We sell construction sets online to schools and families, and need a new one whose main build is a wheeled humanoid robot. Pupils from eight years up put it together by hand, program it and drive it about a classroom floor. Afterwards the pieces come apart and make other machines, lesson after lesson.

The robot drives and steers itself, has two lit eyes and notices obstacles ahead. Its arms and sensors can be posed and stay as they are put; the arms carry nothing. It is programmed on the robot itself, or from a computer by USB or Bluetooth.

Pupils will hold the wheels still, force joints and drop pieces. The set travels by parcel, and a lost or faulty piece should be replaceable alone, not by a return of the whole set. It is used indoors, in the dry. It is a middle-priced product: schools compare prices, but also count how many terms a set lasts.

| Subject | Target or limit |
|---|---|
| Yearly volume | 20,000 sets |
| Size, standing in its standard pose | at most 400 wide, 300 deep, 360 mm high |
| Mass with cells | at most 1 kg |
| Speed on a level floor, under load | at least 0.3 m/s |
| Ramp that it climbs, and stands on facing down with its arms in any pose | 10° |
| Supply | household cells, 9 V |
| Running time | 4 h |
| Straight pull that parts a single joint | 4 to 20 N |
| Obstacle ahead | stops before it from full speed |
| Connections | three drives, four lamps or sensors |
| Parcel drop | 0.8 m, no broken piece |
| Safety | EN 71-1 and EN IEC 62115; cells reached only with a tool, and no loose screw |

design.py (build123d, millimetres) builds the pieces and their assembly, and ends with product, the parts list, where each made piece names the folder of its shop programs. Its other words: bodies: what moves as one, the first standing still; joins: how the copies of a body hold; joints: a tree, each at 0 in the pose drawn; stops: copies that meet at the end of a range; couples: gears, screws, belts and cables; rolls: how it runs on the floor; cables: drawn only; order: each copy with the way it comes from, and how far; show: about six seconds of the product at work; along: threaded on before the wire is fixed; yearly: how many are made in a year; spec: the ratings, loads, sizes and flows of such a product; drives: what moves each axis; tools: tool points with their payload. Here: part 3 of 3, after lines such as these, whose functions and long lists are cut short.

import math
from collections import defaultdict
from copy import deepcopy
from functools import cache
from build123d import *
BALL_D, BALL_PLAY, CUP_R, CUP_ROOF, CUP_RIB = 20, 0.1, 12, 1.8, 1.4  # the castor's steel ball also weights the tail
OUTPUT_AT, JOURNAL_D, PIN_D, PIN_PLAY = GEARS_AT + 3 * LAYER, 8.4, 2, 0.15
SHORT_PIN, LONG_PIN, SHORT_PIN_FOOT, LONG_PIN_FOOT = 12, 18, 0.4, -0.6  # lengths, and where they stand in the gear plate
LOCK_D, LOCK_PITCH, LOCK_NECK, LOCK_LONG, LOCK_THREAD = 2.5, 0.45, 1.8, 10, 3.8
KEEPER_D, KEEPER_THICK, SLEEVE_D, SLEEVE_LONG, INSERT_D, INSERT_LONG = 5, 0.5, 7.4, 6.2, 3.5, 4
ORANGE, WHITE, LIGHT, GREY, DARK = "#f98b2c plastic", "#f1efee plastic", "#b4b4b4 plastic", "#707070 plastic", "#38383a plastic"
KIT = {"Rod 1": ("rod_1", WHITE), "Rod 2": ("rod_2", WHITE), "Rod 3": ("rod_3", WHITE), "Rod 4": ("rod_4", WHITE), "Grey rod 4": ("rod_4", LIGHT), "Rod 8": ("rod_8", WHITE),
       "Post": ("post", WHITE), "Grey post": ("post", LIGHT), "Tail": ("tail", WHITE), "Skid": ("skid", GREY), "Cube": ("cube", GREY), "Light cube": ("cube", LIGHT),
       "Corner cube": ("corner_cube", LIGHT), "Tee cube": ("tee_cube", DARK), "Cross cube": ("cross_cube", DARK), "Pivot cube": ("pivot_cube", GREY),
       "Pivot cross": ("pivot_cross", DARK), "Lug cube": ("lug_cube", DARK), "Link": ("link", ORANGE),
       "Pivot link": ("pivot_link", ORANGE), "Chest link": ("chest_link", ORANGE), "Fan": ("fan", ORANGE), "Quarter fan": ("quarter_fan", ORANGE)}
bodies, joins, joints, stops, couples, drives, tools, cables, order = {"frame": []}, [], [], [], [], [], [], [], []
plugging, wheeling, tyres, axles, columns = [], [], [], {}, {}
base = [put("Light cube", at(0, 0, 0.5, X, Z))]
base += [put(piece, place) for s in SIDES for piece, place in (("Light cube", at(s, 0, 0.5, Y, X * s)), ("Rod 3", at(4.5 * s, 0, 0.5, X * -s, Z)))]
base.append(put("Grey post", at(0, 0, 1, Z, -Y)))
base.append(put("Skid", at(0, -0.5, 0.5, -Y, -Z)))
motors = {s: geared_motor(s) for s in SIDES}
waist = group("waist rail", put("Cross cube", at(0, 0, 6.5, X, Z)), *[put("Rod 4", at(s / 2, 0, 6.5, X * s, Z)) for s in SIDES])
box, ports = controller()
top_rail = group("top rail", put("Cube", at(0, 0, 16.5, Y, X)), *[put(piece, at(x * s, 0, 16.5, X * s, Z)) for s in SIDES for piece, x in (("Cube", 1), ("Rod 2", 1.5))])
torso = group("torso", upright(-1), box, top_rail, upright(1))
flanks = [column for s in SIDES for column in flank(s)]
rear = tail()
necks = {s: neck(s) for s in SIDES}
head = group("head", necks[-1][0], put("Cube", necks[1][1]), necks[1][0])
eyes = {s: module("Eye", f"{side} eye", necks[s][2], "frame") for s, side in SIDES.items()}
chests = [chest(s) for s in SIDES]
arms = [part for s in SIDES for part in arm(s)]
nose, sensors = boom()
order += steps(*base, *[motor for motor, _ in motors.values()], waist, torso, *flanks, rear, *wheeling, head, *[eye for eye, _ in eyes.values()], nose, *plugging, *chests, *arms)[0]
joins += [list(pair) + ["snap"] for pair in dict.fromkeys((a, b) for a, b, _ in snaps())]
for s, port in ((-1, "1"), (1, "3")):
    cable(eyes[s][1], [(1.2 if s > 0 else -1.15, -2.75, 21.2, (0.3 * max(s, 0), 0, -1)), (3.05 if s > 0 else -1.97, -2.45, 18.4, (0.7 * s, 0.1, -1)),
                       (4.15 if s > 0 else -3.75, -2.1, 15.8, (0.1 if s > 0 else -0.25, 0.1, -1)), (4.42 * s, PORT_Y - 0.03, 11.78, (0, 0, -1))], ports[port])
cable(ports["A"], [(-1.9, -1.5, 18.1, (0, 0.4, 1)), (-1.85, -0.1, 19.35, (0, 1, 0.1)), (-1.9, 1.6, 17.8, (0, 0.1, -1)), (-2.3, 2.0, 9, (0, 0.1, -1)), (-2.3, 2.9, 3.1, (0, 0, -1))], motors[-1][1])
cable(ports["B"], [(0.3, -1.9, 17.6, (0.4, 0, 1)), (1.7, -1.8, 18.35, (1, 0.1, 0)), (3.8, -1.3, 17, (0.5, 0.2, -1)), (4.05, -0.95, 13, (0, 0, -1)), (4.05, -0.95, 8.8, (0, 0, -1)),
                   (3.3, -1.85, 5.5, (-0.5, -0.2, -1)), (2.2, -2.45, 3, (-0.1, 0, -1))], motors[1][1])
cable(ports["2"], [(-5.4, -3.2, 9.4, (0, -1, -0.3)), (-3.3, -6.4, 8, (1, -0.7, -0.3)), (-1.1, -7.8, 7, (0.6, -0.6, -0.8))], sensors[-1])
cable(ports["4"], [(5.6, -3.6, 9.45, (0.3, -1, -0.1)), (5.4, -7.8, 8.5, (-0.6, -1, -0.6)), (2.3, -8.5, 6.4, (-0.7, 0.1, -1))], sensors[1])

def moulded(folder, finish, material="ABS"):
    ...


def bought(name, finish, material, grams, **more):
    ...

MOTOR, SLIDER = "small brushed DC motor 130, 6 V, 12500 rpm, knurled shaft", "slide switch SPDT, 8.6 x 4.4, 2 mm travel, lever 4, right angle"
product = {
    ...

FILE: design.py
    "yearly": 20000,
    "pieces": {
        **{piece: moulded(*kind) for piece, kind in KIT.items()},
        "Castor cup": moulded("castor_cup", GREY, "acetal (POM)"), "Castor ball": {"bought": f"BALL {BALL_D}"},
        "Rim": moulded("rim", "#d2d2d4 plastic"), "Tyre": moulded("tyre", "#3a3a3a rubber", "TPE"), "Axle": moulded("axle", GREY, "acetal (POM)"),
        "Motor case": moulded("motor_case", DARK), "Motor lid": moulded("motor_lid", DARK), "Gear plate": moulded("gear_plate", DARK),
        "Pinion": moulded("pinion", WHITE, "acetal (POM)"), "Compound gear": moulded("compound_gear", WHITE, "acetal (POM)"), "Third gear": moulded("third_gear", WHITE, "acetal (POM)"),
        "Output gear": moulded("output_gear", WHITE, "acetal (POM)"),
        "Eye base": moulded("eye_base", DARK), "Eye cover": moulded("eye_cover", LIGHT), "Sensor base": moulded("sensor_base", DARK), "Sensor cover": moulded("sensor_cover", "#d2d2d4 plastic"),
        "Front shell": moulded("front_shell", ORANGE), "Rear shell": moulded("rear_shell", "#5a5a5a plastic"), "Battery door": moulded("battery_door", "#5a5a5a plastic"),
        "Key panel": moulded("key_panel", "#26282a plastic"), "Key mat": moulded("key_mat", WHITE, "silicone"),
        **{piece: {"folder": piece.lower().replace(" ", "_"), "material": "FR4", "finish": "green plastic"} for piece in ("Main board", "Lamp board", "Sensor board", "Motor board")},
        "Motor": bought(MOTOR, "zinc steel", "steel", 16.6), "Motor shaft": bought(MOTOR, "steel", "steel", 0.3),
        "Header": bought("keyed header JST B2B-PH-K, 2 poles, 2 A", "white plastic", "PA6", 0.15), "Lead plug": bought("keyed plug JST PHR-2, crimped on its leads, 2 A", "white plastic", "PA6", 0.1),
        "Long pin": {"bought": f"ISO2338 {PIN_D}x{LONG_PIN}"}, "Short pin": {"bought": f"ISO2338 {PIN_D}x{SHORT_PIN}"}, "Case screw": {"bought": "TAPPING 2.2x9.5"}, "Short screw": {"bought": "TAPPING 2.2x6.5"},
        "Board jack": bought("modular jack RJ12 6P6C, side entry, for boards, with two snap posts, 1.5 A", "black plastic", "PBT", 2),
        "Module jack": bought("modular jack RJ12 6P6C, grooved, with leads, 1.5 A", "black plastic", "PBT", 2),
        "Motor jack": bought("modular jack RJ12 6P6C, snap-in panel type with leads, 1.5 A", DARK, "PBT", 2.3),
        "Plug": bought("modular plug RJ12 6P6C with latch, crimped on its cable, 1.5 A", "#9a9a9a plastic", "PC", 1),
        "USB socket": bought("USB type B socket, right angle", "zinc steel", "steel", 3.5),
        "Key switch": bought("tactile switch 6 x 6 x 2.5, surface-mounted", "black plastic", "PA6", 0.15),
        "Radio": bought("Bluetooth Low Energy module 16 x 10 x 2.2 with aerial, surface-mounted", "zinc steel", "FR4", 0.6),
        "Buzzer": bought("magnetic buzzer 8.5 x 8.5 x 3, surface-mounted, 2.5 to 4.5 V", "black plastic", "PBT", 0.6),
        "Switch body": bought(SLIDER, "zinc steel", "zinc steel", 0.37), "Switch lever": bought(SLIDER, "black plastic", "pom", 0.04),
        "Red LED": bought("red LED 5 mm, 20 mA, leads clipped", "#e01820 plastic", "epoxy", 0.3), "Infrared LED": bought("infrared LED 3 mm, 940 nm, 20 mA", "clear", "epoxy", 0.15),
        "Phototransistor": bought("phototransistor 3 mm SFH309FA", "black plastic", "epoxy", 0.15),
        "Cell": {"bought": "CELL AA", "grams": 23},
        **{f"{hand} contact": bought(f"AA battery contact clip, {hand.lower()} hand, stud and conical spring of free length 9, lanced tag, nickel-plated", "nickel", "spring steel", 1.4, flexible=True)
           for hand in ("Left", "Right")},
        "Minus contact": bought("AA battery contact clip, conical spring of free length 9, lanced solder tag, nickel-plated", "nickel", "spring steel", 0.8, flexible=True),
        "Plus contact": bought("AA battery contact clip, stud, lanced solder tag, nickel-plated", "nickel", "spring steel", 0.7, flexible=True),
        "Door screw": bought(f"captive pan head screw M{LOCK_D} x {LOCK_LONG}, cross recess, necked to {LOCK_NECK}", "zinc steel", "steel", 0.45,
                             threads=[{"male": True, "d": LOCK_D, "pitch": LOCK_PITCH, "from": [0, 0, LOCK_THREAD - LOCK_LONG], "to": [0, 0, -LOCK_LONG]}]),
        "Retaining washer": bought(f"nylon retaining washer for captive screws M{LOCK_D}", "white plastic", "PA6", 0.01, flexible=True),
        "Insert": {"bought": f"INSERT M{LOCK_D}x{INSERT_LONG}"}},
    "bodies": bodies, "joins": joins, "joints": joints, "stops": stops, "couples": couples, "drives": drives, "tools": tools,
    "rolls": {"along": [0, -1, 0], "wheels": tyres},
    # Supply: six AA cells, 9 V, through the battery leads, a 1.85 A resettable fuse, a MOSFET against reversed cells and the MOSFET that the slide switch drives.
    #   The switch is the stop: it cuts the drivers and all else. 9 V rail: two DRV8847, pulsed to 6 V. 3.3 V rail: AMS1117, 0.2 A.
    # A motor takes 0.27 A. Its bridge chops the current at 0.35 A, so a stalled motor takes up 0.7 W, and both wheels together give 0.13 N m,
    #   against the 0.23 N m with which the weight holds the castor down. The controller ramps every change of speed at 0.5 s from rest to
    #   full speed (1 m/s2; the castor lifts at 2.2), and stops by that ramp or by coasting, never by shorting a motor.
    # Port A (U2): right motor, by its rear jack. Port B (U3): left motor, by its front jack. Port C (U3): free. In a motor, each jack's leads plug into the motor board.
    # Ports 1 and 3 (processor outputs, 10 mA): right and left eye. Ports 2 and 4: right and left sensor. The port's output pulses the infrared LED
    #   (20 mA, 1 kHz), and its analogue input is read with the LED on and off, so that daylight drops out of the difference.
    # The motors have neither brake nor encoder.
    "cables": cables,
    "order": order,
    "show": [{"light": True, "seconds": 0.5}, {"move": {"roll": 250}, "seconds": 1.5},
             {"move": {"right shoulder": 115, "left shoulder": 70, "right sensor tilt": 40, "left sensor tilt": 40}, "seconds": 1.2},
             {"move": {"right wrist": 180, "left wrist": -180, "roll": 100}, "seconds": 1.3},
             {"move": {"right shoulder": 0, "left shoulder": 0, "right wrist": 0, "left wrist": 0, "right sensor tilt": 0, "left sensor tilt": 0, "roll": 0}, "seconds": 1.5}],
    "spec": {"grams": 850, "volts": 9, "run_hours": 4},
}
